Hand-over note after the visit to a packing plant

The customer packs cartons at the end of several short lines and stacks them by hand. They want a six-axis collaborative robot arm with a palletising gripper that works beside the packers without a fence. We expect to sell 600 a year. The price should sit in the middle of the market.

What it must do
- Carry 10 kg at 1300 mm reach, gripper included. Cartons weigh up to 5 kg and are 220 to 400 mm wide. It also lays thin slip sheets between layers.
- Swing half a turn from conveyor to pallet in 2 s, loaded.
- Turn at least 300° each way at the base and at the tool. The gripper's supply must follow all of that, with no loops that catch on cartons.
- Return to a taught place within ±0.1 mm.

People
- It must notice contact anywhere along the arm, and suit an application to ISO 10218-1 and ISO/TS 15066.
- If someone is trapped, staff must be able to free them with drive power off.
- Packers teach it by leading it by hand, with the keys within reach of that hand. Its state must be visible from all sides.

Where it goes
- It bolts to their pedestals: four M8 threads on a 220 mm circle, and two 5 mm pins on a 152 mm circle.
- Two people lift it into place, so it may weigh at most 50 kg with the gripper.
- Indoors, 0 to 45 °C, with carton dust and splashes from floor cleaning: IP54.

What it connects to
- Their controller gives 48 V DC, 400 W lasting and 1200 W for short peaks. It can also feed a separate battery line for freeing people.
- Other tools must fit too: tool face to ISO 9409-1-50-4-M6, and 24 V, 2 A through M8 eight-pin plugs.

---

**What the load asks of each joint**

The worst hold is the arm stretched out level. At J2, 10 kg at 1.3 m makes 10 × 9.81 × 1.3 = 128 Nm. I estimate another 145 Nm for the links, so about 273 Nm. J3 sees 67 Nm from the load and about 45 Nm from the forearm, so about 112 Nm. In the wrist, a 6 kg carton at the finger pads lies 412 mm from J5. With the gripper's own 4.2 kg, that is about 35 Nm. Together they weigh 10.2 kg, slightly over the arm's 10 kg, which leave 5.8 kg for a carton. If the gripper points straight out with the brief's 5 kg carton, J2 needs about 283 Nm and J3 about 126 Nm.

For the half turn, I take 10 kg at 1.5 m and 27 kg of links as a 1.2 m rod: 22.5 + 13 = about 36 kg m². A torque of 280 Nm brings this to 120°/s in 0.27 s, so the half turn takes 1.5 + 0.27 = about 1.8 s.

**Links side by side, wrist brought back**

The reach divides into 620 mm of upper arm, 559 mm of forearm and 121 mm from wrist to tool face. The upper arm lies 193 mm beside the base axis. If the elbow carried on outward, the forearm's axis would lie 352 mm out and load the base sideways. Turned back, it lies 34.5 mm out. The forearm then sweeps 158 mm sideways and holds the wrist from one side.

**Gears without backlash, in three sizes**

One arc minute of play in a planetary gear at J1 moves the tool 0.38 mm at full reach, against the ±0.1 mm asked. I choose strain wave gears with frameless motors and spring-applied brakes.

| | J1, J2 | J3 | J4 to J6 |
|---|---|---|---|
| Gear size, ratio | 32, 120 | 25, 100 | 20, 100 |
| Motor, lasting | 3.6 Nm | 1.8 Nm | 0.6 Nm |
| Joint, lasting / peak | 280 / 346 Nm | 135 / 163 Nm | 45 / 50 Nm |
| Needed to hold | 283 Nm | 126 Nm | 35 Nm |
| Brake at the joint | 480 Nm | 200 Nm | 60 Nm |

At 75% efficiency the J1 motor would hold 3.6 × 120 × 0.75 = 324 Nm, so there the gear sets the limit. In J3 and the wrist the motor does. At 120°/s the large motor turns at 2400 rpm, or 251 rad/s. Its winding then makes 0.2 × 251 × √(2/3) = 41 V, which leaves room under 48 V.

**Feeling contact anywhere**

Motor current is free, but a gear that loses a quarter of its torque hides up to 70 Nm at J2, or 54 N at the tool. A force sensor under the gripper misses a touch at the elbow. So each joint has a torque sensor: a 7075 disc with four slit spokes between the gear and the next link. I estimate 870 µm/m at the gauges of the large one at peak torque, still to be tested.

Tilting loads must stay off those spokes. A 42CrMo4 output ring takes them from the sensor's rim into a crossed roller bearing. Its 7.5 mm web at J1, taken as a cantilever from the 135 mm screw circle, bears about 135 MPa when J2 pulls its peak 346 Nm.

Each sensor has two gauge bridges and each joint two encoders, read by separate processors. Either can cut the drive and close the brake.

**Wires through the joints**

A cable outside J1 would need 2π × 82 = 515 mm of slack for each turn, and that slack is the loop that catches cartons. All joints are therefore hollow, with 18, 15 and 10 mm bores. Loose fine-stranded wires run through them, tied at both ends so that they twist over the length between. The gripper draws its 2 A from two M8 sockets in the flange, 1 A each. A spare line with capped couplings lies on the upper arm and feeds nothing.

Separate release lines run from the base socket through diodes to the brakes, in three groups: J1, J2, and J3 to J6. The controller's battery can open one group while the arm is supported.

**Shells, tube and covers at 600 a year**

A J2 housing milled from solid starts as a block of about 17 kg and ends as a 5 mm shell. A die-casting tool can't draw the hollow behind its inner bulkhead. Sand casting in A356 on one core makes the drum, branch and bulkhead together; the seats, screw faces, open ends and pockets for the cover's tabs are machined. J1's torque tilts the whole arm on the J2 bulkhead, so two gussets tie it to the sides of the branch. The base and the forearm are cast too.

The upper arm needs no core. It is 6061 tube, 95 mm across with a 5 mm wall. At its ends, with a 4.5 mm wall and twelve countersunk holes, 346 Nm gives about 19 MPa. Radial screws hold it on greased spigots, so the links part for service.

Covers and collars are moulded in PC-ABS, because they carry no load and each cover's dome needs screw tabs. Module parts are turned: the housings, caps and carriers in 6061, and the shafts, output rings, clamp rings, nuts, seal sleeves and cable tubes in steel.

Twelve M5 screws join J1 to the base. At about 7 kN each they hold 12 × 7000 × 0.15 × 0.0675 = 850 Nm by friction. At the pedestal, 346 Nm pulls hardest when the arm points over a corner: one M8 then takes 346 / 0.22 = 1.6 kN.

**Keeping dust and splashes out**

A lipped NBR ring closes each joint gap. Foam gaskets seal the covers and the base floor, squeezed by 30%. Lip seals keep the gear's grease from motor and brake.

**Gripper and hand**

The gripper is a bought 24 V, 400 N unit with a vacuum pump. On a trapped hand ISO/TS 15066 allows 140 N, so I set its drive to that. With the power off its brake would still hold the hand, so the unit has a red 30 mm knob at the end of its spindle. Pushed in and turned, the knob opens the jaws 10 mm a turn against the 0.7 Nm brake, which takes 0.7 / 0.015 = about 47 N at its rim. Our fingers open from 190 to 450 mm between pads, and four 40 mm cups lift slip sheets. Five keys sit in the wrist cover, where the leading hand lies, and a light ring runs round the flange.

**Building and servicing it**

Each module is built and run on the bench. A dial checks that the gear's seats run true within 0.03 mm before the gear goes in. From the base outward, each module but that of J6 is screwed by its output to a neighbour; J6 takes its flange later. The housing goes over the module and is screwed down through its open rear. Then come the drive board, its plugs and ties, and last the cover. Taking off a cover reaches the drive board and its plugs. At J3 to J6 the housing screws lie behind the board, which has to come off first.

**Check against the brief**

- 10 kg at 1300 mm: to be tested. On paper J2 holds a load centred at the tool face with 273 of its 280 Nm, but the 7 Nm left are less than the uncertainty in the links' weight. With the gripper pointing straight out and a 6 kg carton in it, J2 needs about 299 Nm: missed as a lasting hold, possible for short moves only. With 10 kg in the gripper instead, J2 would need about 361 Nm and J3 174 Nm: over their peaks. The brief's 5 kg carton takes 1 × 9.81 × 1.59 = 16 Nm less, so J2 needs about 283 Nm, and J3 about 126 of its 135 Nm. That is 3 Nm more than J2 can hold for long, so this is missed as a lasting hold too. J3's 9 Nm to spare rest on an estimated forearm: not shown until it is weighed. With the gripper hanging down, as it palletises, the same carton asks (5 + 4.2) × 9.81 × 1.18 + 145 = about 251 Nm. To hold it straight out, J2 needs the next larger gear, and a wider module and housing to take it. Their sizes and added mass have still to be worked out, and the links must be weighed first.
- Cartons: met for 190 to 450 mm; 6 kg at 140 N of grip is to be tested. Slip sheets: to be tested on the customer's own.
- Half turn in 2 s: about 1.8 s by estimate, to be tested. The load reaches 1.5 × 2.09 = 3.1 m/s, too fast to strike a packer: a safety scanner must slow the arm when one is near, and the 2 s are missed then. Can the customer accept that?
- Turning 300° each way: met, 360° at base and tool. There are no hard stops, so the controller limits travel and keeps the arm off itself.
- Supply that follows the travel: met in layout; the wires' twisting life is to be tested.
- ±0.1 mm: to be tested.
- Mass: met. The pieces add up to an estimated 41.5 kg, gripper included, against 50 kg.
- Contact sensing and the two standards: the joints have their hardware; firmware and certification are still to be done and tested. A push on the shoulder aimed straight at J1's axis makes no torque, so it goes unnoticed: missed there. The shoulder only turns about that axis and can't press along that line, but the customer must agree to this gap, or the J1 housing needs a touch skin. What its branch strikes in turning does load the sensor: 82 mm out, 140 N makes 140 × 0.082 = 11 Nm. That J1 notices this in mid-swing is to be tested.
- Freeing a person: met at the gripper by its knob. At the joints the release lines open the brakes, but the push that turns each gear backwards has still to be worked out; the battery and buttons belong to the controller.
- Leading by hand: the torque sensors are in, the firmware is still to be done. Keys: met, all five within 35 mm on the cover that the hand holds. Light: met while the gripper hangs down; seen along the flange's axis, the wrist or the gripper hides it. For those poses a signal lamp on a mast comes with the arm. It stands out of the arm's reach, and the controller lights it together with the ring. The model leaves it out.
- IP54 and 0 to 45 °C: to be tested.
- 48 V, 400 W: wiring sized for 8.5 A; the draw over a palletising cycle is to be tested. Still speeding up with 280 Nm as it nears full speed, J1 alone takes 280 × 2.09 / 0.75 = about 780 W of the 1200 W peak; what joints moving together take has to be worked out.
- Pedestal: four 9 mm holes on 220 mm and two 5 mm pin holes on 152 mm match it, but the pin holes' spacing still needs a tolerance. Tool face: met, with four M6 on 50 mm, 63 h8 and 31.5 H7.
- 24 V, 2 A: met only with both sockets in use, since each is fused at 1.5 A. A tool with a single plug gets 1.5 A: does the customer have one that needs more? It would need a lead to both sockets, like the gripper's.
- Price: not costed.

One more point is open: the output encoders know their angle only within a turn. The controller stores the turn count, and the brakes must keep it true while the supply is off. Freeing a person opens them, so a joint can then lose its count and overtwist its wires: the controller must have staff confirm each joint's turn before it restarts.

The model that follows doesn't have the larger gear at J2 yet. That, the turn count and the customer's answers on the scanner and the shoulder hold up its release.

design.py (build123d, millimetres) builds the pieces and their assembly, and ends with product, the parts list, where each made piece names the folder of its shop programs. Its other words: bodies: what moves as one, the first standing still; joins: how the copies of a body hold; joints: a tree, each at 0 in the pose drawn; stops: copies that meet at the end of a range; couples: gears, screws, belts and cables; order: each copy with the way it comes from, and how far; show: about six seconds of the product at work; stands: false if it is held, hung or bolted down; mounted: what a wall, door or bench holds; yearly: how many are made in a year; spec: the ratings, loads, sizes and flows of such a product; drives: what moves each axis; tools: tool points with their payload; unit: two parts of one bought reducer or screw; harnesses: wires and cables with their ends, holds and runs, cut to length; tolerances: datums, sizes and fits that matter, by piece. Part 1 of 4:

FILE: design.py
"""Six-axis collaborative arm, 10 kg at 1300 mm, carrying a palletising gripper."""
import math
from collections import defaultdict
from functools import cache
from itertools import pairwise

from build123d import *


class Sizes:
    """A list of named sizes."""

    def __init__(self, **sizes):
        vars(self).update(sizes)


# ---------------------------------------------------------------- axes
SHOULDER_HEIGHT, UPPER_ARM, FOREARM, WRIST = 152.5, 620, 559, 121
POSE = {1: -22, 2: 36, 3: 62, 4: 0, 5: 82, 6: 80}  # degrees from the upright zero
TRAVEL = {1: 360, 2: 360, 3: 160, 4: 360, 5: 360, 6: 360}
SPEED = {1: 120, 2: 120, 3: 180, 4: 225, 5: 225, 6: 225}

# ---------------------------------------------------------------- fits and fasteners
FIT, SPIGOT_FIT, BOND, FLAT_PLAY, PRESS, LEAD_IN = 0.02, 0.04, 0.025, 0.06, 0.005, 0.4  # a side: pilots, spigots, bonded seats and flats, bearings; chamfer
PITCH = {2: 0.4, 2.5: 0.45, 3: 0.5, 4: 0.7, 5: 0.8, 6: 1, 8: 1.25}
CLEARANCE = {2: 2.4, 2.5: 2.9, 3: 3.4, 4: 4.5, 5: 5.5, 6: 6.6, 8: 9}
CAP_HEAD = {2: (3.8, 1.5), 2.5: (4.5, 2), 3: (5.5, 2.5), 4: (7, 3), 5: (8.5, 4), 6: (10, 5), 8: (13, 6)}  # across, key
EDGE_BREAK = 0.3  # on cut edges that a hand meets
SINK_RUN_OUT = 2.6  # how far a countersink runs on above its head
BESIDE_PLASTIC = (("Countersunk", 3, 8), ("Cap", 4, 45))  # these screws take a nylon patch: liquid lock would crack the covers and the light ring
SCREW_LENGTHS = (4, 5, 6, 8, 10, 12, 16, 20, 25, 30, 35, 40, 45, 50)

# ---------------------------------------------------------------- base
BASE_HEIGHT, BASE_D, BASE_BORE = 45, 149, 119
FOOT_PCD, FOOT_R, FOOT_T, FOOT_WAIST, FLARE_TOP, SPOT_D = 220, 14, 11, 82, 25, 20
PIN_PCD, FLOOR_D, FLOOR_T, FLOOR_PCD, FLOOR_GASKET_D = 152, 142, 2.5, 132.5, 126
SOCKET_X, SOCKET_Z, SOCKET_HOLE, SOCKET_SCREWS = 84, 23, 22, 30  # size 3A rectangular connector
ANCHOR_L = 25  # the four M8 screws into the bench; their tips are at z = 0
DRAFT, EARTH_R, EARTH_ANGLE, EARTH_Z = 1.5, 52, 70, 14  # the earth boss

# ---------------------------------------------------------------- skins of the six housings
# In a joint's own frame z runs from the output face to the cover, and x out through the side branch.
# rows: (z, radius). crown: the flat end of the cover. axis, reach, neck: height, length and end radius of the branch.
# saddle: the degrees that the branch's pad wraps to each side, and how far it spreads forward and rearward.
# seam: height of the cover's slanted seam on the axis.
SKIN = {
    1: Sizes(rows=[(1.5, 77), (50, 80), (105, 82), (160, 77), (208, 56)], crown=(218, 46), axis=SHOULDER_HEIGHT - BASE_HEIGHT, reach=105, neck=76, saddle=(73, 85, 70), seam=153, wall=5),
    2: Sizes(rows=[(1.5, 76), (45, 79), (96, 81), (158, 76), (209, 54)], crown=(222, 42), axis=88, reach=99, neck=67, saddle=(70, 68, 74), seam=143, wall=5),
    3: Sizes(rows=[(1.5, 63), (38, 66), (78, 68), (138, 63), (185, 44)], crown=(200, 34), axis=73, reach=84, neck=63, saddle=(70, 62, 64), seam=118, wall=4.5),
    4: Sizes(rows=[(1.5, 52), (48, 57), (96, 60), (146, 54), (179, 39)], crown=(190, 29), axis=92, reach=85.5, neck=63, saddle=(78, 64, 59), seam=133, wall=4),
    5: Sizes(rows=[(1.5, 51), (36, 53), (74, 54), (126, 51), (164, 37)], crown=(176, 28), axis=72, reach=66, neck=46, saddle=(68, 48, 48), seam=107, wall=4),
    6: Sizes(rows=[(9.5, 45), (32, 49), (76, 54), (124, 49.5), (161, 35)], crown=(177, 28), axis=71, reach=86, neck=51, saddle=(70, 50, 48), seam=105, wall=4),
}
SEAM_SLANT, SEAM_GAP, COVER_WALL, CROWN_STEP, CROWN_R = 25, 0.7, 3.2, 2.5, 3
GASKET_T, JOINT_GAP, LIP_BEND = 1, 1.5, 0.4  # a foam gasket is squeezed 30%; the housing bends a gap ring's lip back
THROAT_R, THROAT_Z, HAUNCH = 47, 31, 8  # the slimmer throat of the last housing
GUSSET_W, GUSSET_R, GUSSET_ANGLE, GUSSET_SPAN = 14, 8, 42, 22  # the gussets in the J2 housing: width, round end, degrees from the branch and along the bulkhead
SADDLE_PROUD, SADDLE_FULL, SADDLE_FALL, MOUTH_STOCK = 2.2, 6, 0.5, 2.5
COVER_SCREWS = {n: (86, 140, 220, 274) if n == 4 else (64, 125, 235, 296) for n in SKIN}  # degrees from the branch
TAB_W, TAB_T, TAB_DROP, TAB_SEAT, TAB_CORNER, SCREW_DROP = 8, 3, 11, 3, 3.2, 6.5
KEY_RING_D, KEY_GROOVE, KEY_PITCH = 34.5, 1.5, 14
KEY_WEB, KEY_FLOOR, SWITCH_H, KEY_PLAY, RIM_SQUEEZE, KEY_SKIRT = 0.5, -3.2, 2.5, 0.4, 0.6, 2.5  # each key hangs on a thin web, its plunger just over the switch
THUMB_W, THUMB_END, THUMB_DROP, THUMB_SUNK = 25, 14, 8, 0.6
KEYPAD_SLANT, KEYPAD_D, KEYBOARD_D, KEYBOARD_PCD, KEYBOARD_DROP = 7, 40, 51, 45, 6.8

# ---------------------------------------------------------------- upper arm tube, forearm and their collars
TUBE_D, TUBE_WALL, COLLAR_WALL, LAND, COLLAR_SCREW_Z = 95, 5, 2.5, 8, 4.5
SPIGOT = {
    2: Sizes(d=86, length=32, wall=8, screw=5, count=12, row=10.5, land=63, head=3, collar=27, collar_end=50, over=TUBE_D),
    3: Sizes(d=86, length=32, wall=8, screw=5, count=12, row=10.5, land=60.4, head=2.2, collar=25, collar_end=56, over=TUBE_D),
    5: Sizes(d=62, length=18, wall=7, screw=4, count=8, row=7.5, land=43.4, head=2.2, collar=21, collar_end=39.5, over=72),
}
COLLAR_SPLIT = Plane((0, 0.05, 0), z_dir=(0, 1, -0.01))  # the drafted end faces of a collar's half
NECK_RIM, NECK_LEAN = 1.6, 14  # the shoulder's collar leaves its narrow rim at so many degrees, and curves in to the tube
TUBE_LENGTH = UPPER_ARM - SKIN[2].reach - SKIN[3].reach - 2 * LAND
FOREARM_SWEEP = SKIN[6].reach + SKIN[5].axis
FOREARM_LENGTH = FOREARM - SKIN[4].axis - SKIN[5].reach - LAND
FOREARM_WALL, FOREARM_CUFF, CUFF_BORE_L = 4, 15, 21  # the cuff is bored right through its cast stock
# along, sideways, half width, half thickness
FOREARM_ROWS = [(0, 0, 52, 52), (42, 0, 48, 47), (84, 2, 43, 40), (126, 10, 39, 34), (168, 30, 38, 30), (210, 60, 38, 28), (252, 94, 38, 27), (294, 126, 37, 28), (336, 149, 36, 31),
                (FOREARM_LENGTH - FOREARM_CUFF, FOREARM_SWEEP, SPIGOT[5].over / 2, SPIGOT[5].over / 2)]
MARK_D, MARK_L = 2, 4  # the zero marks that meet across the gap of J4; that in the housing stops short of the gap ring's lip
MARK_X = {"housing": 0.3 - SKIN[4].rows[0][1] - MARK_D / 2, "forearm": 0.8 - FOREARM_ROWS[0][2] - MARK_D / 2}

# ---------------------------------------------------------------- tool flange, ISO 9409-1-50-4-M6
TOOL_FACE = SKIN[6].axis - WRIST
FLANGE_D, FLANGE_EDGE, REGISTER_D, REGISTER_H, RECESS_D, RECESS_H, TOOL_PCD = 88, 3, 63, 7, 31.5, 6, 50
FLANGE_BORE, FLANGE_FLOOR, FLANGE_GRIP = 60, -35, 34.5
FLAT_AT, FLAT_H, M8_Z, M8_ANGLES, M8_PITCH = 40, 24, -29, (135, 225), 1
TOOL_PIN_D, TOOL_PIN_L, TOOL_PIN_ANGLE, M8_NOSE = 6, 12, 225, 7
LIGHT_D, LIGHT_BORE, LIGHT_LIP, LIGHT_SEAT, BEZEL_D = 90, 85, 1.5, 78, 89.5
LIGHT_CORD = 1  # the O-ring between the light ring and the dark bezel above it, squeezed 25%

# ---------------------------------------------------------------- boards
BOARD_T, SENSOR_BOARD_D, SENSOR_BOARD_BORE, SENSOR_BOARD_PCD = 1.6, 50, 22, 31
TOOL_BOARD_D, TOOL_BOARD_PCD, THERMAL_PAD_T = 56, 47, 0.5
BRACKET_T, BRACKET_W, BRACKET_LIFT, EYE_D, EYE_SLOT, STUD_L = 1.5, 7, 10, 9.5, 4, 6
TONGUE_W, TONGUE_FOOT, TONGUE_L, TONGUE_WAIST = 8, 6.5, 23, 18.5
DECK_T, BOARD_LIFT, BOSS_D, HOLDER_PILOT, HOLDER_WINDOW, GAP_PAD_T = 2.5, 3.5, 6.5, 1.5, 18, 4
HEAD_L, HEAD_W, HEAD_T, HEAD_SCREWS, HEAD_GAP = 15, 16, 3, 11, 0.5

# ---------------------------------------------------------------- gripper: z up from the tool face, x along its stroke
CHANGER_D, CHANGER_H, CHANGER_TURN, RELIEF_L, GLAND_L, LEAD_X = 71, 22, 270, 36, 12, 72
CHANGER_SPIGOT, DRIVE_PCD, DRIVE_PIN_D, LATCH_W, LATCH_H, LATCH_BITE = 30, 54, 6, 10, 5, 2
GRIPPER_W, GRIPPER_ENDS, GRIPPER_BOTTOM, HOOD_T, STROKE = 112, (-280, 150), -138, 27, 260
HOOD_EDGE = [(GRIPPER_ENDS[0], -104), (0, -48), (GRIPPER_ENDS[1], -76)]
CARRIAGE_L, CARRIAGE_T = 62, 16
RELEASE_D, RELEASE_L, RELEASE_PUSH = 30, 14, 4  # the knob that opens the jaws by hand
FINGER_W, FINGER_T, FINGER_BEND, FINGER_TIP, FINGER_FOOT = 140, 6, 10, -370, 70
FINGER_X = {"moving": -298, "fixed": 184}  # outer faces
FINGER_TOP = {"moving": GRIPPER_BOTTOM - CARRIAGE_T, "fixed": GRIPPER_BOTTOM}
PAD_H, PAD_T, PAD_ROWS = 50, 10, (25, 132)  # rows above the tip
CUP_ARM_W, CUP_ARM_T, CUP_ARM_L, CUP_D = 16, 5, 130, 40
CUP_ARMS = [(44, -97, 46), (10, -121, 0)]  # sideways and height of the root, rise; mirrored
STRAP_W, STRAP_T, TOOL_CABLE_D, BAND_W, BAND_EYE = 22, 2.5, 6, 8, 68
LINK_Z, COUPLING_D, COUPLING_L = 5, 10, 28
TUBE_STRAPS, FOREARM_STRAP = ((94, 185), (359, 165)), Pos(100, 0, -260) * Rot(0, -37, 0) * Rot(0, 0, -70)


# ================================================================ holes
def circle(pcd, angles, z, way=1, start=0):
    """Places on a pitch circle, each with its z out of the face; angles may be a count."""
    if isinstance(angles, int):
        angles = [start + 360 * k / angles for k in range(angles)]
    return [Rot(0, 0, a) * Pos(pcd / 2, 0, z) * Rot(0 if way > 0 else 180, 0, 0) for a in angles]


def radial(r, angle, z):
    """A place on a round wall, with its z outward."""
    return Rot(0, 0, angle) * Pos(r, 0, z) * Rot(0, 90, 0)


def holes(places, d, depth, kind="drill", through=False, sink=0, run_out=SINK_RUN_OUT):
    """Like holes: drilled, reamed, tapped or flat-bottomed; sink is a countersink's diameter."""
    return Sizes(places=places, d=d, depth=depth, kind=kind, through=through, sink=sink, run_out=run_out)


def bolts(places, d, grip, style="Cap", thread=None, length=None):
    """Tapped holes with the screws that clamp grip onto them; thread is the length of a thread that runs right through."""
    length = length or next(n for n in SCREW_LENGTHS if n >= grip + 1.5 * d)
    made = holes(places, d, thread or math.ceil(length - grip + 1.5 * PITCH[d]), "tap", bool(thread))
    made.grip, made.screw, made.heads = grip, (style, d, length), [at * Pos(0, 0, grip) for at in places]
    return made


def passing(screws, skip=0, depth=None, run_out=SINK_RUN_OUT):
    """Clearance holes for those screws, from skip under their heads."""
    return holes([at * Pos(0, 0, -skip) for at in screws.heads], CLEARANCE[screws.d], depth or screws.grip - skip, through=True,
                 sink=2.24 * screws.d if screws.screw[0] == "Countersunk" else 0, run_out=run_out)


def hole_body(h):
    """The room of one hole: countersink, bore, and the tap drill's run-out under a blind thread."""
    r, deep = h.d / 2, h.depth + 0.01 * h.through
    mouth = [(h.sink / 2 + h.run_out, h.run_out), (r, r - h.sink / 2)] if h.sink else [(r, 0.01)]
    if h.kind == "tap" and not h.through:
        core, floor = r - PITCH[h.d] / 2, deep + 3 * PITCH[h.d]
        corners = [*mouth, (r, -deep), (core, -deep), (core, -floor), (0, -floor), (0, mouth[0][1])]
    else:
        corners = [*mouth, (r, -deep), (0, -deep), (0, mouth[0][1])]
    with BuildPart() as hole:
        revolve(half_section(corners), Axis.Z)
    return hole.part


def drill(*sets):
    """Cuts sets of holes into the part being built."""
    add([at * body for h, body in zip(sets, map(hole_body, sets)) for at in h.places], mode=Mode.SUBTRACT)


STAND, HANG = (Align.CENTER, Align.CENTER, Align.MIN), (Align.CENTER, Align.CENTER, Align.MAX)


class Round(float):
    """The radius with which a square corner of an outline is rounded."""


def chamfered(corners):
    """An outline of (r, z) corners; a third number cuts that corner back."""
    points = []
    for before, corner, after in zip([corners[-1], *corners], corners, [*corners[1:], corners[0]]):
        for other in (before, after) if len(corner) > 2 else ():
            share = corner[2] / math.dist(corner[:2], other[:2])
            points.append((corner[0] + (other[0] - corner[0]) * share, corner[1] + (other[1] - corner[1]) * share))
        if len(corner) == 2:
            points.append(corner)
    return points


def half_section(corners):
    """The sketch that a turned piece is revolved from."""
    with BuildSketch(Plane.XZ) as section:
        Polygon(*chamfered([corner[:2] if isinstance(corner[-1], Round) else corner for corner in corners]), align=None)
        for *corner, size in corners:
            if isinstance(size, Round):
                fillet(section.vertices().sort_by_distance(tuple(corner))[0], size)
    return section.sketch


def ring(bore, d, start, end):
    return [(bore / 2, start), (d / 2, start), (d / 2, end), (bore / 2, end)]


def two_flats(d, across, z):
    with BuildSketch(Plane.XY.offset(z)) as section:
        Circle(d / 2)
        Rectangle(d + 1, across, mode=Mode.INTERSECT)
    return section.sketch


# ================================================================ joint modules
CLAMP_SCREWS, CLAMP_NIP = 16, 0.15  # each ring of the roller bearing stands proud of its seat by the nip
CUP_SCREWS, SPLINE_SCREWS = 8, 16  # the gear maker's bolt circles
LEAD_HOLE, LEAD_NOTCH = 9, 12  # the leads of motor, brake and read heads pass notches in the bulkhead as the housing slides on
BULKHEAD_LEAD_IN, BARREL_RELIEF = 0.8, 0.2  # the barrel fits the bulkhead only over its last stretch
GAUGE_L, FOIL_T, FOIL_TAIL = 3, 0.3, 3.5
DOWEL_D, DOWEL_TIGHT, DOWEL_PLAY, DOWEL_GRIP = 3, 0.02, 0.05, 6
PILOT_H, SPOKE_DROP, WINDOW_CORNER, WINDOW_LEDGE, CORD = 3, 1.5, 3.2, 0.3, 1.5
TUBE_GRIP, TUBE_PLAY = 24, 0.02  # the cable tube's bonded seat
IN_LINE = {"ground": 0.01, "turned": 0.03}  # the zones that hold the axes of the seats which centre the gear
CAP_T, SEAL_W, BEARING_LIP = 5, 4, 1.5
NOSE_L, NOSE_PITCH, RELIEF_W, RELIEF_DEPTH, NUT_FLATS_L = 6, 1, 2, 0.7, 6


def module(**sizes):
    """A module's catalogue sizes, and from them its stations along z and its screws."""
    m = Sizes(**sizes)
    m.rim_end = m.sensor_t - 2
    m.ring_end = m.sensor_t + 0.5 + m.web
    m.clamp_h = m.roller[2] / 2  # half the bearing's width, as its maker asks
    m.roller_z = m.ring_end + 0.5 + m.clamp_h
    m.roller_end = m.roller_z + m.roller[2]
    m.cup_z = m.roller_end + m.clamp_h - 2.5
    m.spline_z = m.cup_z + m.cup_length
    m.spline_end = m.spline_z + m.spline_t
    m.nose_z = m.spline_z - NOSE_L
    m.nut_z = m.nose_z - 0.5 - m.tube_seal[2]
    m.barrel_z, m.web_z, m.cap_z = m.spline_end - 3, m.spline_end + 0.6 * m.screw + 0.2, m.spline_end + 1
    m.bulkhead_z = m.spline_end + m.bulkhead_t
    m.front_bearing_z = m.cap_z + CAP_T
    m.stator_z = m.front_bearing_z + m.ball[2]
    m.stator_end = m.stator_z + m.stack + 2 * m.end_turn
    m.rotor_z = m.stator_z + m.end_turn - 0.5
    m.rear_bearing_z, m.barrel_end, m.brake_z = m.stator_end - 2, m.stator_end + 4, m.stator_end + 7.5
    m.seat_z, m.seat_end = m.barrel_end - 2.5, m.brake_z + HOLDER_PILOT
    m.encoder_z = m.brake_z + m.brake_t + 1
    m.track_z = m.encoder_z + 6
    m.holder_z = m.track_z + HEAD_GAP + HEAD_T
    m.board_z = m.holder_z + DECK_T + BOARD_LIFT
    m.bracket_z = m.board_z + BOARD_T + BRACKET_LIFT
    m.tube_d, m.cap_d, m.nose_d = m.tube_bearing[0], m.ball[1] + 18, m.ball[0] - 3
    m.shaft_end_d, m.flats, m.rotor_bore, m.sleeve_d = m.ball[0] - 0.5, m.ball[0] - 2, m.ball[0] + 3, m.ball[0] + 5
    m.plate_r, m.mouth, m.seat_pcd = m.hub_d / 2 + 3, max(m.sensor_d, m.body_d) + 1, (m.stator_d + m.barrel_d) / 2
    m.pad_r = min(m.body_d / 2 + 1, m.mouth / 2 - 0.1)
    m.spoke_root = math.sqrt((m.plate_r + WINDOW_LEDGE + WINDOW_CORNER) ** 2 - (m.spoke_w / 2 + WINDOW_CORNER) ** 2)  # where a spoke's flat flank begins
    m.foil_r, m.leaf_y = math.ceil(max(m.spoke_root + GAUGE_L, SENSOR_BOARD_D / 2) + 4), (m.spoke_w + m.slit_w) / 4
    m.tracks = (m.tube_d / 2 + 6.5, m.tube_d / 2 + 15)  # radii of the output's and the motor's magnetic tracks

    m.outer_clamp = bolts(circle((m.roller[1] + m.body_d) / 2, CLAMP_SCREWS, m.roller_z, -1), m.clamp_screw, m.clamp_t, "Button")
    m.inner_clamp = bolts(circle((m.roller[0] + m.hub_d + 1) / 2, CLAMP_SCREWS, m.roller_end), m.clamp_screw, m.clamp_t, "Button")
    m.cup_screws = bolts(circle(m.cup_pcd, CUP_SCREWS, m.cup_z), m.cup_screw, 4)
    m.spline_screws = bolts(circle(m.spline_pcd, SPLINE_SCREWS, m.spline_z), m.screw, m.spline_t, "Button")
    spots = circle(m.body_pcd, m.count + 2, m.barrel_z)
    m.barrel_screws = bolts(spots[::m.count // 2 + 1], m.body_screw, m.bulkhead_z - m.barrel_z)
    m.housing_screws = bolts([at for k, at in enumerate(spots) if k % (m.count // 2 + 1)], m.body_screw, m.bulkhead_z + m.bulkhead_t - m.barrel_z)
    m.pin = Rot(0, 0, -180 / len(spots)) * spots[m.count // 4]  # one dowel through gear housing, barrel and bulkhead, halfway between two screws
    m.pin_l = DOWEL_GRIP + m.housing_screws.grip - 1
    m.cap_screws = bolts(circle((m.ball[1] + m.cap_d) / 2, 4, m.front_bearing_z, -1, 45), 3, CAP_T, "Countersunk", thread=m.ball[2] - 1)
    m.seat_screws = bolts(circle(m.seat_pcd, 4, m.barrel_end, 1, 15), m.seat_screw, m.seat_end - m.barrel_end)
    m.tongue_screws = bolts(circle(m.seat_pcd, 2, m.seat_end), m.seat_screw, BRACKET_T, thread=m.seat_end - m.barrel_end)
    m.brake_screws = bolts(circle(m.brake_d - 7, 3, m.brake_z, 1, 90), 3, 7, thread=m.brake_z - m.seat_z)
    m.holder_screws = bolts(circle((m.brake_d + 1 + m.holder_d) / 2, 4, m.brake_z, 1, 61), 3, m.holder_z + DECK_T - m.brake_z, "Countersunk", thread=m.brake_z - m.seat_z)
    m.bosses = holes(circle(m.board_pcd, 4, m.board_z, 1, 45), 3, 7, "tap")
    m.heads = [Rot(0, 0, a) * Pos(r - 2.5 + HEAD_L / 2, 0, m.holder_z) for r, a in zip(m.tracks, (270, 90))]
    m.head_screws = bolts([at * Pos(0, side * HEAD_SCREWS / 2) for at in m.heads for side in (-1, 1)], 2, DECK_T, "Countersunk", thread=HEAD_T, length=5)
    m.motor_set, m.output_set = radial(m.flats / 2 - FLAT_PLAY, 90, m.encoder_z + 1.5), radial(m.tube_d / 2, 170, m.track_z + 1.4)  # the tips of the encoder rings' set screws
    m.board_screws = bolts(circle(SENSOR_BOARD_PCD, 2, 0, -1, 90), 2.5, BOARD_T)
    m.lead_hole = radial(m.barrel_d / 2, 180, m.stator_end - m.end_turn / 2)
    m.dowel = circle(m.output_pcd, [45], 0, -1)
    if m.tool:
        m.output_screws = bolts(circle(m.output_pcd, [a + b for a in (0, 90, 180, 270) for b in (-15, 15)], m.rim_end, -1), 4, m.rim_end + FLANGE_GRIP, thread=m.ring_end - m.rim_end, length=45)
        m.rim_screws = bolts(circle(m.output_pcd, 2, m.rim_end, -1, 135), 3, m.rim_end - 3.2, thread=m.ring_end - m.rim_end)
    else:
        m.output_screws = bolts(circle(m.output_pcd, 12, 0), m.screw, m.ring_end)
        m.rim_screws = bolts(circle(m.output_pcd, 2, m.rim_end, 1, 135), m.screw, m.ring_end - m.rim_end, thread=m.rim_end, length=max(n for n in SCREW_LENGTHS if n < m.ring_end))
    return m


LARGE = module(name="Large", tool=False, size=32, ratio=120, rated=280, peak=346, motor_nm=3.6, kt=0.2, brake_nm=4, screw=5, count=12,
               sensor_d=144, sensor_t=10, output_pcd=135, pilot_d=125, window_r=52, spoke_w=24, slit_w=4, hub_d=54, hub_lift=15, web=7.5, web_r=4, roller=(70, 100, 13), clamp_d=122, clamp_t=4, clamp_screw=4,
               cup_d=82, cup_bore=26, cup_pcd=40, cup_screw=8, cup_length=28, spline_d=110, spline_pcd=100, spline_t=14, body_d=126, body_pcd=118, body_screw=4, pin_d=5, bulkhead_t=7,
               ball=(30, 42, 7), nut_flats=32, stator_d=94, rotor_d=62, stack=27, end_turn=5, barrel_d=108, seat_screw=3, brake_d=71, brake_t=17,
               tube_bearing=(20, 27, 4), tube_seal=(20, 28, 4), holder_d=86, deck_d=88, board_d=96, board_bore=22, board_pcd=80, gap_pad=(-33, 12, 36))
MEDIUM = module(name="Medium", tool=False, size=25, ratio=100, rated=135, peak=163, motor_nm=1.8, kt=0.16, brake_nm=2, screw=4, count=12,
                sensor_d=120, sensor_t=8.5, output_pcd=112, pilot_d=104, window_r=42, spoke_w=20, slit_w=4, hub_d=42, hub_lift=15, web=5, web_r=3, roller=(60, 90, 13), clamp_d=103, clamp_t=4.5, clamp_screw=3,
                cup_d=63, cup_bore=20, cup_pcd=30, cup_screw=6, cup_length=24, spline_d=85, spline_pcd=75, spline_t=10, body_d=104, body_pcd=96, body_screw=4, pin_d=4, bulkhead_t=6,
                ball=(25, 37, 7), nut_flats=30, stator_d=76, rotor_d=49, stack=22, end_turn=5, barrel_d=88, seat_screw=3, brake_d=62, brake_t=17,
                tube_bearing=(17, 23, 4), tube_seal=(17, 25, 3), holder_d=74, deck_d=87.5, board_d=96, board_bore=22, board_pcd=80, gap_pad=LARGE.gap_pad)
WRIST_SIZES = dict(name="Small", size=20, ratio=100, rated=45, peak=50, motor_nm=0.6, kt=0.125, brake_nm=0.6, screw=3, count=8,
                   window_r=30, spoke_w=12, slit_w=3, hub_d=32, web_r=3, roller=(45, 70, 10), clamp_d=82, clamp_t=3.2, clamp_screw=3,
                   cup_d=51, cup_bore=16, cup_pcd=24, cup_screw=5, cup_length=21.5, spline_d=70, spline_pcd=62, spline_t=7.5, body_d=82, body_pcd=76, body_screw=3, pin_d=3, bulkhead_t=5,
                   ball=(20, 32, 7), nut_flats=24, stator_d=60, rotor_d=38, stack=13, end_turn=4, barrel_d=69.5, seat_screw=2.5, brake_d=48, brake_t=12,
                   tube_bearing=(12, 18, 4), tube_seal=(12, 19, 3), holder_d=60, deck_d=69, board_d=78, board_bore=13, board_pcd=54.5, gap_pad=(-27.5, 9, 26))
SMALL = module(tool=False, sensor_d=95, sensor_t=6.5, output_pcd=89, pilot_d=83, hub_lift=20, web=4.5, **WRIST_SIZES)
TOOL = module(tool=True, sensor_d=80, sensor_t=7.5, output_pcd=72, pilot_d=64, hub_lift=6, web=3.5, **WRIST_SIZES)  # the small module, with a narrower output
MODULE = {1: LARGE, 2: LARGE, 3: MEDIUM, 4: SMALL, 5: SMALL, 6: TOOL}
CARRIES = {1: LARGE, 4: MEDIUM, 6: SMALL}  # the module whose output is screwed to that housing's branch


# ================================================================ frames
def branch(n):
    """The end face of a housing's side branch."""
    return Plane((SKIN[n].reach, 0, SKIN[n].axis), x_dir=(0, 0, 1), z_dir=(1, 0, 0)).location


def seam(n):
    """The face on which a housing's cover gasket lies."""
    return Pos(0, 0, SKIN[n].seam) * Rot(0, -SEAM_SLANT, 0)


CASE, OUTPUT = {}, {}
BENCH, BASE_TOP = Pos(0, 0, ANCHOR_L - FOOT_T), Pos(0, 0, BASE_HEIGHT)
OUTPUT[1] = BENCH * BASE_TOP
CASE[1] = OUTPUT[1] * Rot(0, 0, 180 + POSE[1])
OUTPUT[2] = CASE[1] * branch(1)
CASE[2] = OUTPUT[2] * Rot(0, 0, -POSE[2])
CASE[3] = CASE[2] * Pos(UPPER_ARM, 0, SKIN[2].axis - SKIN[3].axis) * Rot(0, 0, 180)
OUTPUT[3] = CASE[3] * Rot(0, 0, -POSE[3])
CASE[4] = OUTPUT[3] * branch(4).inverse()
OUTPUT[4] = CASE[4] * Rot(0, 0, -POSE[4])
WRIST_ON_FOREARM = Plane((SKIN[6].reach, 0, SKIN[4].axis - FOREARM), x_dir=(0, 0, 1), z_dir=(1, 0, 0)).location
CASE[5] = OUTPUT[4] * WRIST_ON_FOREARM
OUTPUT[5] = CASE[5] * Rot(0, 0, -POSE[5])
CASE[6] = OUTPUT[5] * branch(6).inverse()
OUTPUT[6] = CASE[6] * Rot(0, 0, -POSE[6])
TUBE = CASE[2] * branch(2) * Pos(0, 0, LAND)
KEYPAD = Pos(0, 0, SKIN[6].crown[0]) * Rot(0, -KEYPAD_SLANT, 0)
GRIPPER = OUTPUT[6] * Pos(0, 0, TOOL_FACE) * Rot(0, 0, CHANGER_TURN)


# ================================================================ housings and covers
MERIDIAN = Plane((0, 0, 0), x_dir=(-1, 0, 0), z_dir=(0, 1, 0))  # the half plane through a housing's back


def flank(n, inset=0):
    """(r, z) points of a housing's outline, or of the outline one wall further in."""
    rows = SKIN[n].rows
    slopes = [(b[1] - a[1]) / (b[0] - a[0]) for a, b in zip([rows[0], *rows], [*rows[1:], rows[-1]])]
    return [(r - inset * math.hypot(1, 1.3 * slope), z) for (z, r), slope in zip(rows, slopes)]


@cache
def flank_points(n):
    outline = Edge.make_spline([Vector(p) for p in flank(n)])
    return [tuple(p)[:2] for p in outline.positions([k / 100 for k in range(101)])]


def radius(n, z):
    """The drum's radius at a height."""
    return next(r0 + (r1 - r0) * (z - z0) / (z1 - z0) for (r0, z0), (r1, z1) in pairwise(flank_points(n)) if z <= z1)


def oval(plane, a, b, full=2):
    """A closed section with half axes a and b: an ellipse at full 2, nearly square at 6."""
    turns = [(math.cos(k * math.pi / 16), math.sin(k * math.pi / 16)) for k in range(32)]
    points = [plane.from_local_coords(Vector(a * c, b * s) * (abs(c) ** full + abs(s) ** full) ** (-1 / full)) for c, s in turns]
    return Face(Wire([Edge.make_spline(points, periodic=True, parameters=list(range(33)))]))


@cache
def drum(n, inset=0):
    """The barrelled body about the joint's axis, up to the foot of the crown."""
    points = flank(n, inset)
    with BuildPart() as body:
        with BuildSketch(MERIDIAN):
            with BuildLine():
                Spline(*points)
                Polyline(points[-1], (0, points[-1][1]), (0, points[0][1]), points[0])
            make_face()
        revolve(axis=Axis.Z)
    return body.part


def housing_skin(n):
    """Drum and branch; the last housing steps in to a slimmer throat above the light ring."""
    lip, r = SKIN[n].rows[0]
    with BuildPart() as skin:
        add(drum(n))
        if n == 6:
            revolve(half_section([(r - 0.2, lip - 1), (r + 10, lip - 1), (r + 10, THROAT_Z + 10), (THROAT_R, THROAT_Z)]).rotate(Axis.Z, 180), Axis.Z, mode=Mode.SUBTRACT)
        add(saddle(n))
    return skin.part


@cache
def saddle(n, inset=0):
    """The side branch: round at its end, spreading to a bevelled pad that lies on the drum. With inset: the room inside it."""
    s = SKIN[n]
    wrap, front, rear = s.saddle
    turns = [(math.cos(k * math.pi / 20), math.sin(k * math.pi / 20)) for k in range(40)]

    def loop(points):
        return Wire([Edge.make_spline([Vector(p) for p in points], periodic=True, parameters=list(range(41)))])

    def disc(x, r):
        return loop([(x, r * across, s.axis + r * along) for along, across in turns])

    def pad(grow, lift):
        """The pad's outline, grown along the drum and lifted off it; its rear edge follows the seam."""
        points, middle = [], radius(n, s.axis)
        for along, across in turns:
            full = (abs(along) ** SADDLE_FULL + abs(across) ** SADDLE_FULL) ** (-1 / SADDLE_FULL)
            angle = across * full * (math.radians(wrap) + grow / middle)
            low, high = s.axis - front - grow, s.axis + rear + grow - middle * (1 - math.cos(angle)) * SADDLE_FALL
            z = (high + low) / 2 + along * full * (high - low) / 2
            points.append(((radius(n, z) + lift) * math.cos(angle), (radius(n, z) + lift) * math.sin(angle), z))
        return loop(points)

    rims = [pad(-inset, -inset - 1)] if inset else [pad(0, SADDLE_PROUD), pad(1.5, SADDLE_PROUD - 0.6), pad(5.5, -2)]
    return Solid.make_loft([disc(s.reach, s.neck - inset), *rims, disc(0, 15)], ruled=True)


def branch_wall(n):
    """Thickness of the flange at the branch's end, and the bore through it."""
    if n in CARRIES:
        return CARRIES[n].output_screws.depth + CARRIES[n].screw + 1, CARRIES[n].pilot_d - 2
    return SKIN[n].wall - 3, SPIGOT[n].d - 2 * SPIGOT[n].wall


@cache
def drum_room(n):
    """The hollow of the drum as cast, narrowed at the mouth."""
    s, m = SKIN[n], MODULE[n]
    cast_r, end, lip = m.mouth / 2 - MOUTH_STOCK, mouth_end(m), s.rows[0][0]
    points = [(radius(n, end) - s.wall, end), *flank(n, s.wall)[1:]]
    with BuildPart() as room:
        with BuildSketch(MERIDIAN):
            with BuildLine():
                Spline(*points)
                Polyline(points[-1], (0, points[-1][1]), (0, lip), (cast_r, lip), (cast_r, end - 5), points[0])
            make_face()
        revolve(axis=Axis.Z)
        if n == 6:
            throat = [(cast_r + 0.5, end - 6), (cast_r + 20, end - 6), (cast_r + 20, THROAT_Z + 22), (THROAT_R - s.wall + 0.3, THROAT_Z + 1.5), (m.mouth / 2 + 0.8, end), (cast_r + 0.5, end - 4)]
            revolve(half_section(throat).rotate(Axis.Z, 180), Axis.Z, mode=Mode.SUBTRACT)
    return room.part


def gussets(rim, front, rear):
    """Two round-ended webs fill the corners where a bulkhead's rim leaves the wall to bridge the branch."""
    with BuildPart() as webs:
        revolve(half_section(ring(2 * rim, 2 * (rim + GUSSET_W), front, rear)).rotate(Axis.Z, GUSSET_ANGLE), Axis.Z, GUSSET_SPAN)
        with PolarLocations(rim + GUSSET_R, 1, GUSSET_ANGLE):
            Cylinder(GUSSET_R, rear + 1, align=STAND, mode=Mode.SUBTRACT)
        mirror(about=Plane.XZ)
    return webs.part


def housing_room(n, stock=0):
    """What the sand core leaves free; stock thickens the faces that are machined."""
    s, m = SKIN[n], MODULE[n]
    flange_t, bore = branch_wall(n)
    front, rear, pad, wall = m.bulkhead_z, m.bulkhead_z + m.bulkhead_t, m.pad_r, radius(n, m.bulkhead_z) - s.wall / 2
    bulkhead = [(m.barrel_d / 2 - stock, front - stock, BULKHEAD_LEAD_IN), (pad, front - stock), (pad, front - 0.5), (wall - 4, front - 0.5), (wall, front - 3),
                (wall, rear + 3), (wall - 4, rear + 0.5), (pad, rear + 0.5), (pad, rear + stock), (m.barrel_d / 2 - stock, rear + stock)]
    with BuildPart() as room:
        add(saddle(n, s.wall))
        split(bisect_by=Plane(branch(n)).offset(-flange_t), keep=Keep.BOTTOM)
        if n in SPIGOT:
            toe = s.neck - s.wall - HAUNCH - flange_t
            revolve(branch(n) * half_section([(toe, 0), (toe + 30, 0), (toe + 30, -30)]), branch(n).z_axis, mode=Mode.SUBTRACT)
        with Locations(branch(n) * Pos(0, 0, -flange_t - 0.5)):
            Cylinder(bore / 2 - stock * (n in CARRIES), 60, align=STAND)
        add(drum_room(n))
        revolve(half_section(bulkhead).rotate(Axis.Z, 170), Axis.Z, mode=Mode.SUBTRACT)
        if n == 2:  # the torque of J1 tilts the whole arm on this bulkhead
            add(gussets(wall, front - 3, rear + 3), mode=Mode.SUBTRACT)
        with BuildSketch(Plane.XY.offset(front - 5)):
            SlotOverall(2 * pad + 7, LEAD_NOTCH)
            SlotCenterToCenter(m.barrel_d, LEAD_NOTCH, rotation=90)
        extrude(amount=m.bulkhead_t + 10)
    return room.part


def output_holes(m, face):
    """The threads and the dowel hole in a face that takes a module's output."""
    return [holes([face * at for at in m.output_screws.places], m.screw, m.output_screws.depth, "tap"), holes([face * at * Rot(180, 0, 0) for at in m.dowel], DOWEL_D - DOWEL_TIGHT, 4, "ream")]


def spigot_screws(n, face=Location()):
    """Countersunk screws through the tube or forearm into a spigot; face is where the tube ends."""
    g = SPIGOT[n]
    places = [face * radial(g.d / 2, 360 * (k + 0.5) / g.count, g.row) for k in range(g.count)]
    return bolts(places, g.screw, (g.over - g.d) / 2 - 0.4, "Countersunk", thread=g.wall + 0.5)


def collar_screws(n, angles=(1, -1, 179, 181)):
    """Two screws at each split of a collar, in the branch's frame."""
    r = SPIGOT[n].land
    apart = math.degrees(5 / r)
    return bolts([radial(r, round(a / 180) * 180 + (a - round(a / 180) * 180) * apart, COLLAR_SCREW_Z) for a in angles], 3, SPIGOT[n].head, "Countersunk")


def tabs(n):
    """For each of a cover's tabs: its angle, the seam's height there, and the radius of its seat."""
    found = []
    for angle in COVER_SCREWS[n]:
        z = SKIN[n].seam
        for _ in range(4):
            z = SKIN[n].seam + radius(n, z) * math.cos(math.radians(angle)) * math.tan(math.radians(SEAM_SLANT))
        found.append((angle, round(z, 1), round(radius(n, z + 2) - TAB_SEAT, 1)))
    return found


def cover_screws(n):
    """Places of the screw heads, a little under the skin."""
    return [radial(radius(n, z - SCREW_DROP + 3) - 0.3, angle, z - SCREW_DROP) * Rot(0, 0, 30) for angle, z, _ in tabs(n)]


def housing_holes(n):
    m = MODULE[n]
    rear = [passing(m.housing_screws, depth=m.bulkhead_t), holes([m.pin * Pos(0, 0, m.housing_screws.grip)], m.pin_d + DOWEL_PLAY, m.bulkhead_t, "ream", True),
            holes(cover_screws(n), CLEARANCE[3], SKIN[n].wall + 1, through=True, sink=6.72)]
    if n in CARRIES:
        return rear + output_holes(CARRIES[n], branch(n))
    collar = collar_screws(n)
    return rear + [spigot_screws(n, branch(n) * Pos(0, 0, LAND)), holes([branch(n) * at for at in collar.places], 3, collar.depth, "tap")]


def spigot_profile(n):
    g = SPIGOT[n]
    return [(0, -1), (g.land, -1), (g.land, LAND, LEAD_IN), (g.d / 2 - SPIGOT_FIT, LAND), (g.d / 2 - SPIGOT_FIT, LAND + g.length, 1), (0, LAND + g.length)]


def mouth_end(m):
    """How far the bore runs that clears the output's screw heads."""
    return m.ring_end + m.screw + 5


@cache
def make_housing(n):
    m = MODULE[n]
    with BuildPart() as housing:
        add(housing_skin(n))
        split(bisect_by=Plane(seam(n)), keep=Keep.BOTTOM)
        if n in SPIGOT:
            revolve(branch(n) * half_section(spigot_profile(n)), branch(n).z_axis)
        add(housing_room(n), mode=Mode.SUBTRACT)
        Cylinder(m.mouth / 2, mouth_end(m), align=STAND, mode=Mode.SUBTRACT)
        if n in CARRIES:
            r = CARRIES[n].pilot_d / 2
            revolve(branch(n) * half_section([(0, -PILOT_H - 1), (r, -PILOT_H - 1), (r, -LEAD_IN), (r + LEAD_IN + 1, 1), (0, 1)]), branch(n).z_axis, mode=Mode.SUBTRACT)
        with BuildSketch(*[Plane(Rot(0, 0, angle) * Pos(r - 5, 0, z - TAB_DROP - 1)) for angle, z, r in tabs(n)]):
            RectangleRounded(10, TAB_W + 6, TAB_CORNER)
        extrude(amount=TAB_DROP + 8, mode=Mode.SUBTRACT)
        if n == 4:
            with Locations((MARK_X["housing"], 0, SKIN[n].rows[0][0])):
                Cylinder(MARK_D / 2, 2 * MARK_L, mode=Mode.SUBTRACT)
        drill(*housing_holes(n))
    return housing.part


def crown(n, inset=0):
    """The stepped end of a cover, or the room under it."""
    (r, z), (top, top_r) = flank(n, inset)[-1], SKIN[n].crown
    foot = r if inset else r - CROWN_STEP
    lean = (foot - top_r + 0.8 * inset) / (top - z)
    end = Plane(KEYPAD if n == 6 else Pos(0, 0, top)).offset(-0.8 * inset)
    with BuildPart() as body:
        revolve(half_section([(0, z), (foot, z), (foot - lean * (top + 5 - z), top + 5), (0, top + 5)]), Axis.Z)
        split(bisect_by=end, keep=Keep.BOTTOM)
        fillet(body.faces().filter_by(GeomType.PLANE).sort_by(Axis.Z)[-1].edges(), 1 if inset else CROWN_R)
    return body.part


def thumb_rest():  # the rear key's outline runs on over the crown's edge, as a sunk face of the cover
    with BuildPart() as rest:
        with BuildSketch(Plane(KEYPAD * Plane.YZ.location)) as outline:
            Polygon((-THUMB_W / 2, 1), (-THUMB_END / 2, -THUMB_DROP), (THUMB_END / 2, -THUMB_DROP), (THUMB_W / 2, 1), align=None)
            fillet(outline.vertices().group_by(Axis.Y)[0], CROWN_R)
        extrude(amount=-KEYPAD_D)
        add(Pos(THUMB_SUNK, 0, -THUMB_SUNK) * crown(6), mode=Mode.SUBTRACT)
    return rest.part


def cover_skin(n):
    """The outside of a cover, with the sunk tongue down its back."""
    s = SKIN[n]
    r, foot = flank(n)[-1]
    tip = s.seam - 0.2 * radius(n, s.seam)
    run = foot - tip
    with BuildPart() as tongue:
        with BuildSketch(Plane.YZ):
            with BuildLine():
                side = Spline((0.17 * r, tip + 0.17 * r), (0.27 * r, tip + 0.55 * run), (0.42 * r, tip + 0.86 * run), (0.8 * r, foot + 1))
                mirror(side, Plane.YZ)
                ThreePointArc(side @ 0, (0, tip + 0.03 * r), (-(side @ 0).X, (side @ 0).Y))
                Line(side @ 1, (-(side @ 1).X, (side @ 1).Y))
            make_face()
        extrude(amount=-100)
        add(drum(n, 1.3), mode=Mode.SUBTRACT)
    with BuildPart() as skin:
        add(drum(n))
        add(tongue.part, mode=Mode.SUBTRACT)
        add(crown(n))
        if n == 6:
            add(thumb_rest(), mode=Mode.SUBTRACT)
    return skin.part


def cover_tabs(n):
    """Four tabs that reach into the housing and run up into the dome as ribs."""
    with BuildPart() as all_tabs:
        for angle, z, r in tabs(n):
            with BuildSketch(Plane(Rot(0, 0, angle) * Pos(r - TAB_T / 2 - 0.15, 0, z - TAB_DROP))):
                Rectangle(TAB_T, TAB_W)
            extrude(amount=flank(n)[-1][1] - z + TAB_DROP - 6, taper=-0.6)
        add(drum(n, 2), mode=Mode.INTERSECT)
    return all_tabs.part


def keyboard_screws():
    return [KEYPAD * at for at in circle(KEYBOARD_PCD, 3, -KEYBOARD_DROP, -1)]


def cover_room(n):
    """The inside of a cover: the wall steps in under the crown."""
    (_, z), (top, top_r) = flank(n, COVER_WALL)[-1], SKIN[n].crown
    foot, wall = flank(n)[-1][0] - CROWN_STEP, 0.8 * COVER_WALL
    lean = (foot - top_r) / (top - z)
    inner = foot - wall * math.hypot(1, lean)
    with BuildPart() as room:
        with BuildSketch(Plane.XZ):
            with BuildLine():
                Spline(*flank(n, COVER_WALL)[:-1], (inner, z))
                Polyline((inner, z), (inner - lean * (top + 5 - z), top + 5), (0, top + 5), (0, SKIN[n].rows[0][0]), flank(n, COVER_WALL)[0])
            make_face()
        revolve(axis=Axis.Z)
        split(bisect_by=Plane(KEYPAD if n == 6 else Pos(0, 0, top)).offset(-wall), keep=Keep.BOTTOM)
        fillet(room.faces().filter_by(GeomType.PLANE).sort_by(Axis.Z)[-1].edges(), COVER_WALL / 2)
        if n == 6:
            with Locations(*keyboard_screws()):
                Cone(2.4, 2.2, KEYBOARD_DROP, align=HANG, mode=Mode.SUBTRACT)
    return room.part


def keypad_window():
    """Bevelled, so that a ledge is left under it for the key pad's rim."""
    r, slope = KEYPAD_D / 2, (KEYPAD_D - KEY_RING_D - KEY_GROOVE) / 2 / (0.8 * COVER_WALL)
    return KEYPAD * Pos(0, 0, 1) * Cone(r - 4 * slope, r + slope, 5, align=HANG, mode=Mode.PRIVATE)


def cover_holes(n):
    inserts = holes([radial(r, angle, z - SCREW_DROP) for angle, z, r in tabs(n)], 4, TAB_T + 0.5, through=True)
    return [inserts, holes(keyboard_screws(), 1.75, 4.9)] if n == 6 else [inserts]


@cache
def make_cover(n):
    with BuildPart() as cover:
        add(cover_skin(n))
        split(bisect_by=Plane(seam(n)).offset(SEAM_GAP), keep=Keep.TOP)
        add(cover_room(n), mode=Mode.SUBTRACT)
        add(cover_tabs(n))
        if n == 6:
            add(keypad_window(), mode=Mode.SUBTRACT)
        drill(*cover_holes(n))
    return cover.part


def seam_outline(n, inset):
    """The seam's outline in its own plane."""
    points, slant = [], math.radians(SEAM_SLANT)
    for k in range(16):
        c, s, r = math.cos(k * math.pi / 8), math.sin(k * math.pi / 8), 0
        for _ in range(5):
            r = radius(n, SKIN[n].seam + r * c * math.tan(slant)) - inset
        points.append((r * c / math.cos(slant), r * s))
    return points


@cache
def make_cover_gasket(n):
    with BuildPart() as gasket:
        with BuildSketch():
            for inset, mode in ((0.1, Mode.ADD), (2.4, Mode.SUBTRACT)):
                with BuildLine():
                    Spline(*seam_outline(n, inset), periodic=True)
                make_face(mode=mode)
        extrude(amount=GASKET_T)
    return gasket.part


def collar_section(n):
    """The shoulder's collar is one smooth neck from the branch to the tube; the others are a band, a cone and a flat end."""
    g, r = SPIGOT[n], SKIN[n].neck
    lip = g.over / 2 + 0.3
    foot, seat, under = (g.land + 0.2, 0), (g.land + 0.05, LAND + 0.8), (lip + 0.1, g.collar - 2)
    if n != 2:
        return half_section([foot, (r, 0), (r - 0.2, LAND + 2), (g.collar_end, g.collar, 0.8), (lip, g.collar), under, (g.collar_end - 1.7, g.collar - 2, Round(COLLAR_WALL / 2)), seat])
    with BuildSketch(Plane.XZ) as section:
        with BuildLine():
            neck = TangentArc((r - 0.05, NECK_RIM), (g.collar_end, g.collar), tangent=Vector(0, 1).rotate(Axis.Z, NECK_LEAN))
            Polyline(neck @ 1, (lip, g.collar), under)
            RadiusArc(under, (seat[0], LAND), neck.radius)
            Polyline((seat[0], LAND), foot, (r, 0), neck @ 0)
        make_face()
    return section.sketch


def collar_blank(n):
    with BuildPart() as half:
        revolve(collar_section(n), Axis.Z)
        split(bisect_by=COLLAR_SPLIT, keep=Keep.TOP)
    return half.part


def collar_holes(n):
    return passing(collar_screws(n, (1, 179)), depth=SPIGOT[n].head + 0.3)


@cache
def make_collar_half(n):
    with BuildPart() as half:
        add(collar_blank(n))
        drill(collar_holes(n))
    return half.part


def keypad_keys(width):
    """The grooves that part the five keys from each other and from the rim."""
    with BuildSketch() as grooves:
        with BuildLine() as middle:
            FilletPolyline((-24, -12.5), (9, -7), (9, 7), (-24, 12.5), radius=5)
        trace(middle.line, line_width=width)
        with Locations((-9, 0)):
            Rectangle(width, 20)
        with Locations(*[Rot(0, 0, a) * Pos(16.5, 0) for a in (50, -50)]):
            Rectangle(15, width)
        Circle(KEY_RING_D / 2, mode=Mode.INTERSECT)
        add(Circle((KEY_RING_D + width) / 2, mode=Mode.PRIVATE) - Circle((KEY_RING_D - width) / 2, mode=Mode.PRIVATE))
    return grooves.sketch


KEYS = [(0, 0), (KEY_PITCH, 0), (-KEY_PITCH, 0), (0, KEY_PITCH), (0, -KEY_PITCH)]


@cache
def make_keypad():
    """One closed skin: five keys with plungers, a rim that the key board squeezes against the cover, and a skirt notched for the cover's three bosses."""
    r, rim, skirt = KEYPAD_D / 2, (KEY_RING_D + KEY_GROOVE) / 2, KEYBOARD_PCD / 2 + 1
    ledge, tip = RIM_SQUEEZE - 0.8 * COVER_WALL, SWITCH_H + KEY_PLAY - KEYBOARD_DROP
    with BuildPart() as pad:
        revolve(half_section([(0, KEY_FLOOR), (rim, KEY_FLOOR), (rim + 0.15, -KEYBOARD_DROP), (skirt, -KEYBOARD_DROP), (skirt - 0.1, KEY_SKIRT - KEYBOARD_DROP), (r, KEY_SKIRT - KEYBOARD_DROP),
                              (r - 0.15, ledge), (rim - 0.5, ledge), (rim - 0.5, 0.6), (0, 0.6)]), Axis.Z)
        with Locations(*circle(KEYBOARD_PCD, 3, -KEYBOARD_DROP)):
            Cylinder(2.3, KEY_SKIRT, align=STAND, mode=Mode.SUBTRACT)
        for width, floor in ((KEY_GROOVE + 0.2, -1.2), (KEY_GROOVE, KEY_FLOOR + KEY_WEB)):
            extrude(Pos(0, 0, floor) * keypad_keys(width), 5, dir=(0, 0, 1), mode=Mode.SUBTRACT)
        with Locations(*[(x, y, tip) for x, y in KEYS]):
            Cone(1.3, 1.5, KEY_FLOOR - tip, align=STAND)
    return pad.part


# ================================================================ base, tube, forearm and flange
def foot_screws():
    return circle(FOOT_PCD, 4, FOOT_T, 1, 45)


def floor_screws():
    return bolts(circle(FLOOR_PCD, 4, FLOOR_T + 0.5, -1, 45), 3, FLOOR_T, "Countersunk")


BASE_SOCKET = Plane((SOCKET_X, 0, SOCKET_Z), x_dir=(0, 1, 0), z_dir=(1, 0, 0)).location


def socket_screws():
    return bolts([BASE_SOCKET * at for at in circle(SOCKET_SCREWS, 2, 0)], 3, 3)


def earth_screw():
    return bolts(circle(2 * EARTH_R, [EARTH_ANGLE], EARTH_Z), 4, 0.8, thread=EARTH_Z - FLOOR_T - 0.5 - SEAM_GAP)

def base_holes():
    return [holes(foot_screws(), CLEARANCE[8], FOOT_T, through=True), holes(circle(PIN_PCD, 2, 0, -1, 90), 5, 6, "ream"), floor_screws(), socket_screws(), earth_screw(),
            holes([BASE_SOCKET], SOCKET_HOLE, SOCKET_X - BASE_BORE / 2 + 2, through=True), *output_holes(LARGE, BASE_TOP)]


def base_casting(stock=0):
    """Four feet that flare into a drum, with a pad for the socket."""
    corner, lean = FOOT_PCD / 2 / math.sqrt(2), math.tan(math.radians(DRAFT))
    top = BASE_HEIGHT + stock
    with BuildPart() as casting:
        with BuildSketch(Plane.XY.offset(-stock)):
            with BuildLine():
                for a in range(0, 360, 90):
                    toe, heel = [(Rot(0, 0, a + b) * Pos(corner, corner) * Rot(0, 0, 45 + c) * Pos(FOOT_R, 0)).position for b, c in ((0, 60), (90, -60))]
                    ThreePointArc(toe, (Rot(0, 0, a) * Pos(0, FOOT_WAIST)).position, heel)
                    CenterArc((Rot(0, 0, a) * Pos(corner, corner)).position, FOOT_R, a - 15, 120)
            make_face()
        extrude(amount=top + stock, taper=DRAFT)
        revolve(half_section([(0, -stock), (FOOT_PCD, -stock), (FOOT_PCD, FOOT_T + 1.5), (FOOT_PCD / 2, FOOT_T + 1.5), (BASE_D / 2 + 3, FLARE_TOP - 3),
                              (BASE_D / 2 + lean * (BASE_HEIGHT - FLARE_TOP), FLARE_TOP), (BASE_D / 2 - lean * stock, top), (0, top)]), Axis.Z, mode=Mode.INTERSECT)
        with BuildSketch(Plane.XY.offset(-stock)):
            with Locations((SOCKET_X + 3 - 10, 0)):
                Rectangle(20, 46)
        extrude(amount=SOCKET_Z + 16 + stock, taper=DRAFT)
        revolve(half_section([(0, -stock), (BASE_BORE / 2 - lean * stock, -stock), (BASE_BORE / 2 + lean * top, top), (0, top)]), Axis.Z, mode=Mode.SUBTRACT)
        with BuildSketch(Plane.XY.offset(-stock)):
            with PolarLocations(EARTH_R + 5, 1, EARTH_ANGLE):
                SlotCenterToCenter(10, 12)
        extrude(amount=EARTH_Z + 2 + stock, taper=DRAFT)
    return casting.part


@cache
def make_base():
    r = LARGE.pilot_d / 2
    with BuildPart() as base:
        add(base_casting())
        with Locations(BASE_SOCKET):
            Box(50, 60, 10, align=STAND, mode=Mode.SUBTRACT)
        revolve(BASE_TOP * half_section([(0, -PILOT_H - 1), (r, -PILOT_H - 1), (r, -LEAD_IN), (r + LEAD_IN + 1, 1), (0, 1)]), Axis.Z, mode=Mode.SUBTRACT)
        Cylinder(FLOOR_D / 2 + 0.3, FLOOR_T + 0.5, align=STAND, mode=Mode.SUBTRACT)
        Cylinder(FLOOR_GASKET_D / 2 + 0.2, FLOOR_T + 0.5 + SEAM_GAP, align=STAND, mode=Mode.SUBTRACT)
        with Locations(*foot_screws()):
            Cylinder(SPOT_D / 2, 10, align=STAND, mode=Mode.SUBTRACT)
        with Locations(*earth_screw().places):
            Cylinder(6.5, 5, align=STAND, mode=Mode.SUBTRACT)
        drill(*base_holes())
    return base.part


@cache
def make_base_floor():
    with BuildPart() as floor:
        with Locations((0, 0, 0.5)):
            Cylinder(FLOOR_D / 2, FLOOR_T, align=STAND)
        drill(passing(floor_screws()))
    return floor.part


@cache
def make_floor_gasket():
    with BuildPart() as gasket:
        with BuildSketch(Plane.XY.offset(FLOOR_T + 0.5)):
            Circle(FLOOR_GASKET_D / 2)
            Circle(BASE_BORE / 2, mode=Mode.SUBTRACT)
        extrude(amount=GASKET_T)
    return gasket.part


def tube_profile():
    seat, bore, deep = SPIGOT[2].d / 2, TUBE_D / 2 - TUBE_WALL, SPIGOT[2].length + 1
    return [(seat, 0, LEAD_IN), (TUBE_D / 2, 0, LEAD_IN), (TUBE_D / 2, TUBE_LENGTH, LEAD_IN), (seat, TUBE_LENGTH, LEAD_IN), (seat, TUBE_LENGTH - deep), (bore, TUBE_LENGTH - deep), (bore, deep), (seat, deep)]


def tube_holes():
    return [passing(spigot_screws(2, face), depth=TUBE_WALL) for face in (Location(), Pos(0, 0, TUBE_LENGTH) * Rot(180, 0, 0))]


@cache
def make_upper_arm_tube():
    with BuildPart() as tube:
        revolve(half_section(tube_profile()), Axis.Z)
        drill(*tube_holes())
    return tube.part


FOREARM_END = WRIST_ON_FOREARM * branch(5) * Pos(0, 0, LAND)


@cache
def forearm_body(inset=0):
    rows = FOREARM_ROWS
    slopes = [0, *[(b[1] - a[1]) / (b[0] - a[0]) for a, b in zip(rows, rows[2:])], 0]
    with BuildPart() as body:
        loft([oval(Plane((x, 0, -z)), a - inset * math.hypot(1, slope), b - inset) for (z, x, a, b), slope in zip(rows, slopes)])
    return body.part


def forearm_room(stock=0):
    flange_t, bore = branch_wall(6)
    cuff = SPIGOT[5].d / 2 - 2
    with BuildPart() as room:
        add(forearm_body(FOREARM_WALL))
        split(bisect_by=Plane.XY.offset(-flange_t), keep=Keep.BOTTOM)
        split(bisect_by=Plane(FOREARM_END).offset(FOREARM_CUFF + 4), keep=Keep.TOP)
        with Locations((0, 0, -flange_t - 3)):
            Cylinder(bore / 2 - stock, 50, align=STAND)
        with Locations(FOREARM_END * Pos(0, 0, FOREARM_CUFF + 6)):
            Cylinder(cuff, 60, align=HANG)
    return room.part


def forearm_holes():
    return [*output_holes(SMALL, Location()), passing(spigot_screws(5, FOREARM_END), depth=5.5)]


@cache
def make_forearm():
    g = SPIGOT[5]
    with BuildPart() as forearm:
        add(forearm_body())
        with Locations(FOREARM_END):
            Cylinder(g.over / 2 + 0.15, FOREARM_CUFF, align=STAND)
        add(forearm_room(), mode=Mode.SUBTRACT)
        for face, r, deep in ((Location(), SMALL.pilot_d / 2, PILOT_H + 1), (FOREARM_END * Rot(180, 0, 0), g.d / 2, CUFF_BORE_L)):
            revolve(face * half_section([(0, -deep), (r, -deep), (r, -LEAD_IN), (r + LEAD_IN + 1, 1), (0, 1)]), face.z_axis, mode=Mode.SUBTRACT)
        with Locations((MARK_X["forearm"], 0)):
            Cylinder(MARK_D / 2, 2 * MARK_L, mode=Mode.SUBTRACT)
        drill(*forearm_holes())
    return forearm.part


def flange_profile():
    front, pilot = TOOL_FACE + REGISTER_H, TOOL.pilot_d / 2
    return [(0, TOOL_FACE + RECESS_H), (RECESS_D / 2, TOOL_FACE + RECESS_H), (RECESS_D / 2, TOOL_FACE, 0.8), (REGISTER_D / 2, TOOL_FACE, 0.8), (REGISTER_D / 2, front), (FLANGE_D / 2, front, Round(FLANGE_EDGE)),
            (FLANGE_D / 2, -LIGHT_LIP), (LIGHT_SEAT / 2, -LIGHT_LIP), (LIGHT_SEAT / 2, 0), (pilot, 0, LEAD_IN), (pilot, -PILOT_H - 1), (FLANGE_BORE / 2, -PILOT_H - 1), (FLANGE_BORE / 2, FLANGE_FLOOR), (0, FLANGE_FLOOR)]


def tool_screws():
    return bolts(circle(TOOL_PCD, 4, TOOL_FACE, -1), 6, 4, length=12)


def tool_board_screws():
    return bolts(circle(TOOL_BOARD_PCD, (25, 160, 295), FLANGE_FLOOR), 2.5, BOARD_T + THERMAL_PAD_T)


M8_SOCKETS = [radial(FLAT_AT, a, M8_Z) for a in M8_ANGLES]
TOOL_PIN = circle(TOOL_PCD, [TOOL_PIN_ANGLE], TOOL_FACE, -1)[0]


def flange_holes():
    sockets = holes(M8_SOCKETS, 8, FLAT_AT - FLANGE_BORE / 2 + 0.5, "tap", True)
    sockets.pitch = M8_PITCH
    sunk = -FLANGE_GRIP - TOOL_FACE - REGISTER_H
    return [tool_screws(), holes([TOOL_PIN], TOOL_PIN_D, TOOL_PIN_L / 2 + 1, "ream"), passing(TOOL.output_screws, depth=FLANGE_GRIP),
            holes([at * Pos(0, 0, sunk) for at in TOOL.output_screws.heads], 8, sunk, "flat"), holes([at * Rot(180, 0, 0) for at in TOOL.dowel], DOWEL_D - DOWEL_TIGHT, 4, "ream"),
            tool_board_screws(), sockets]
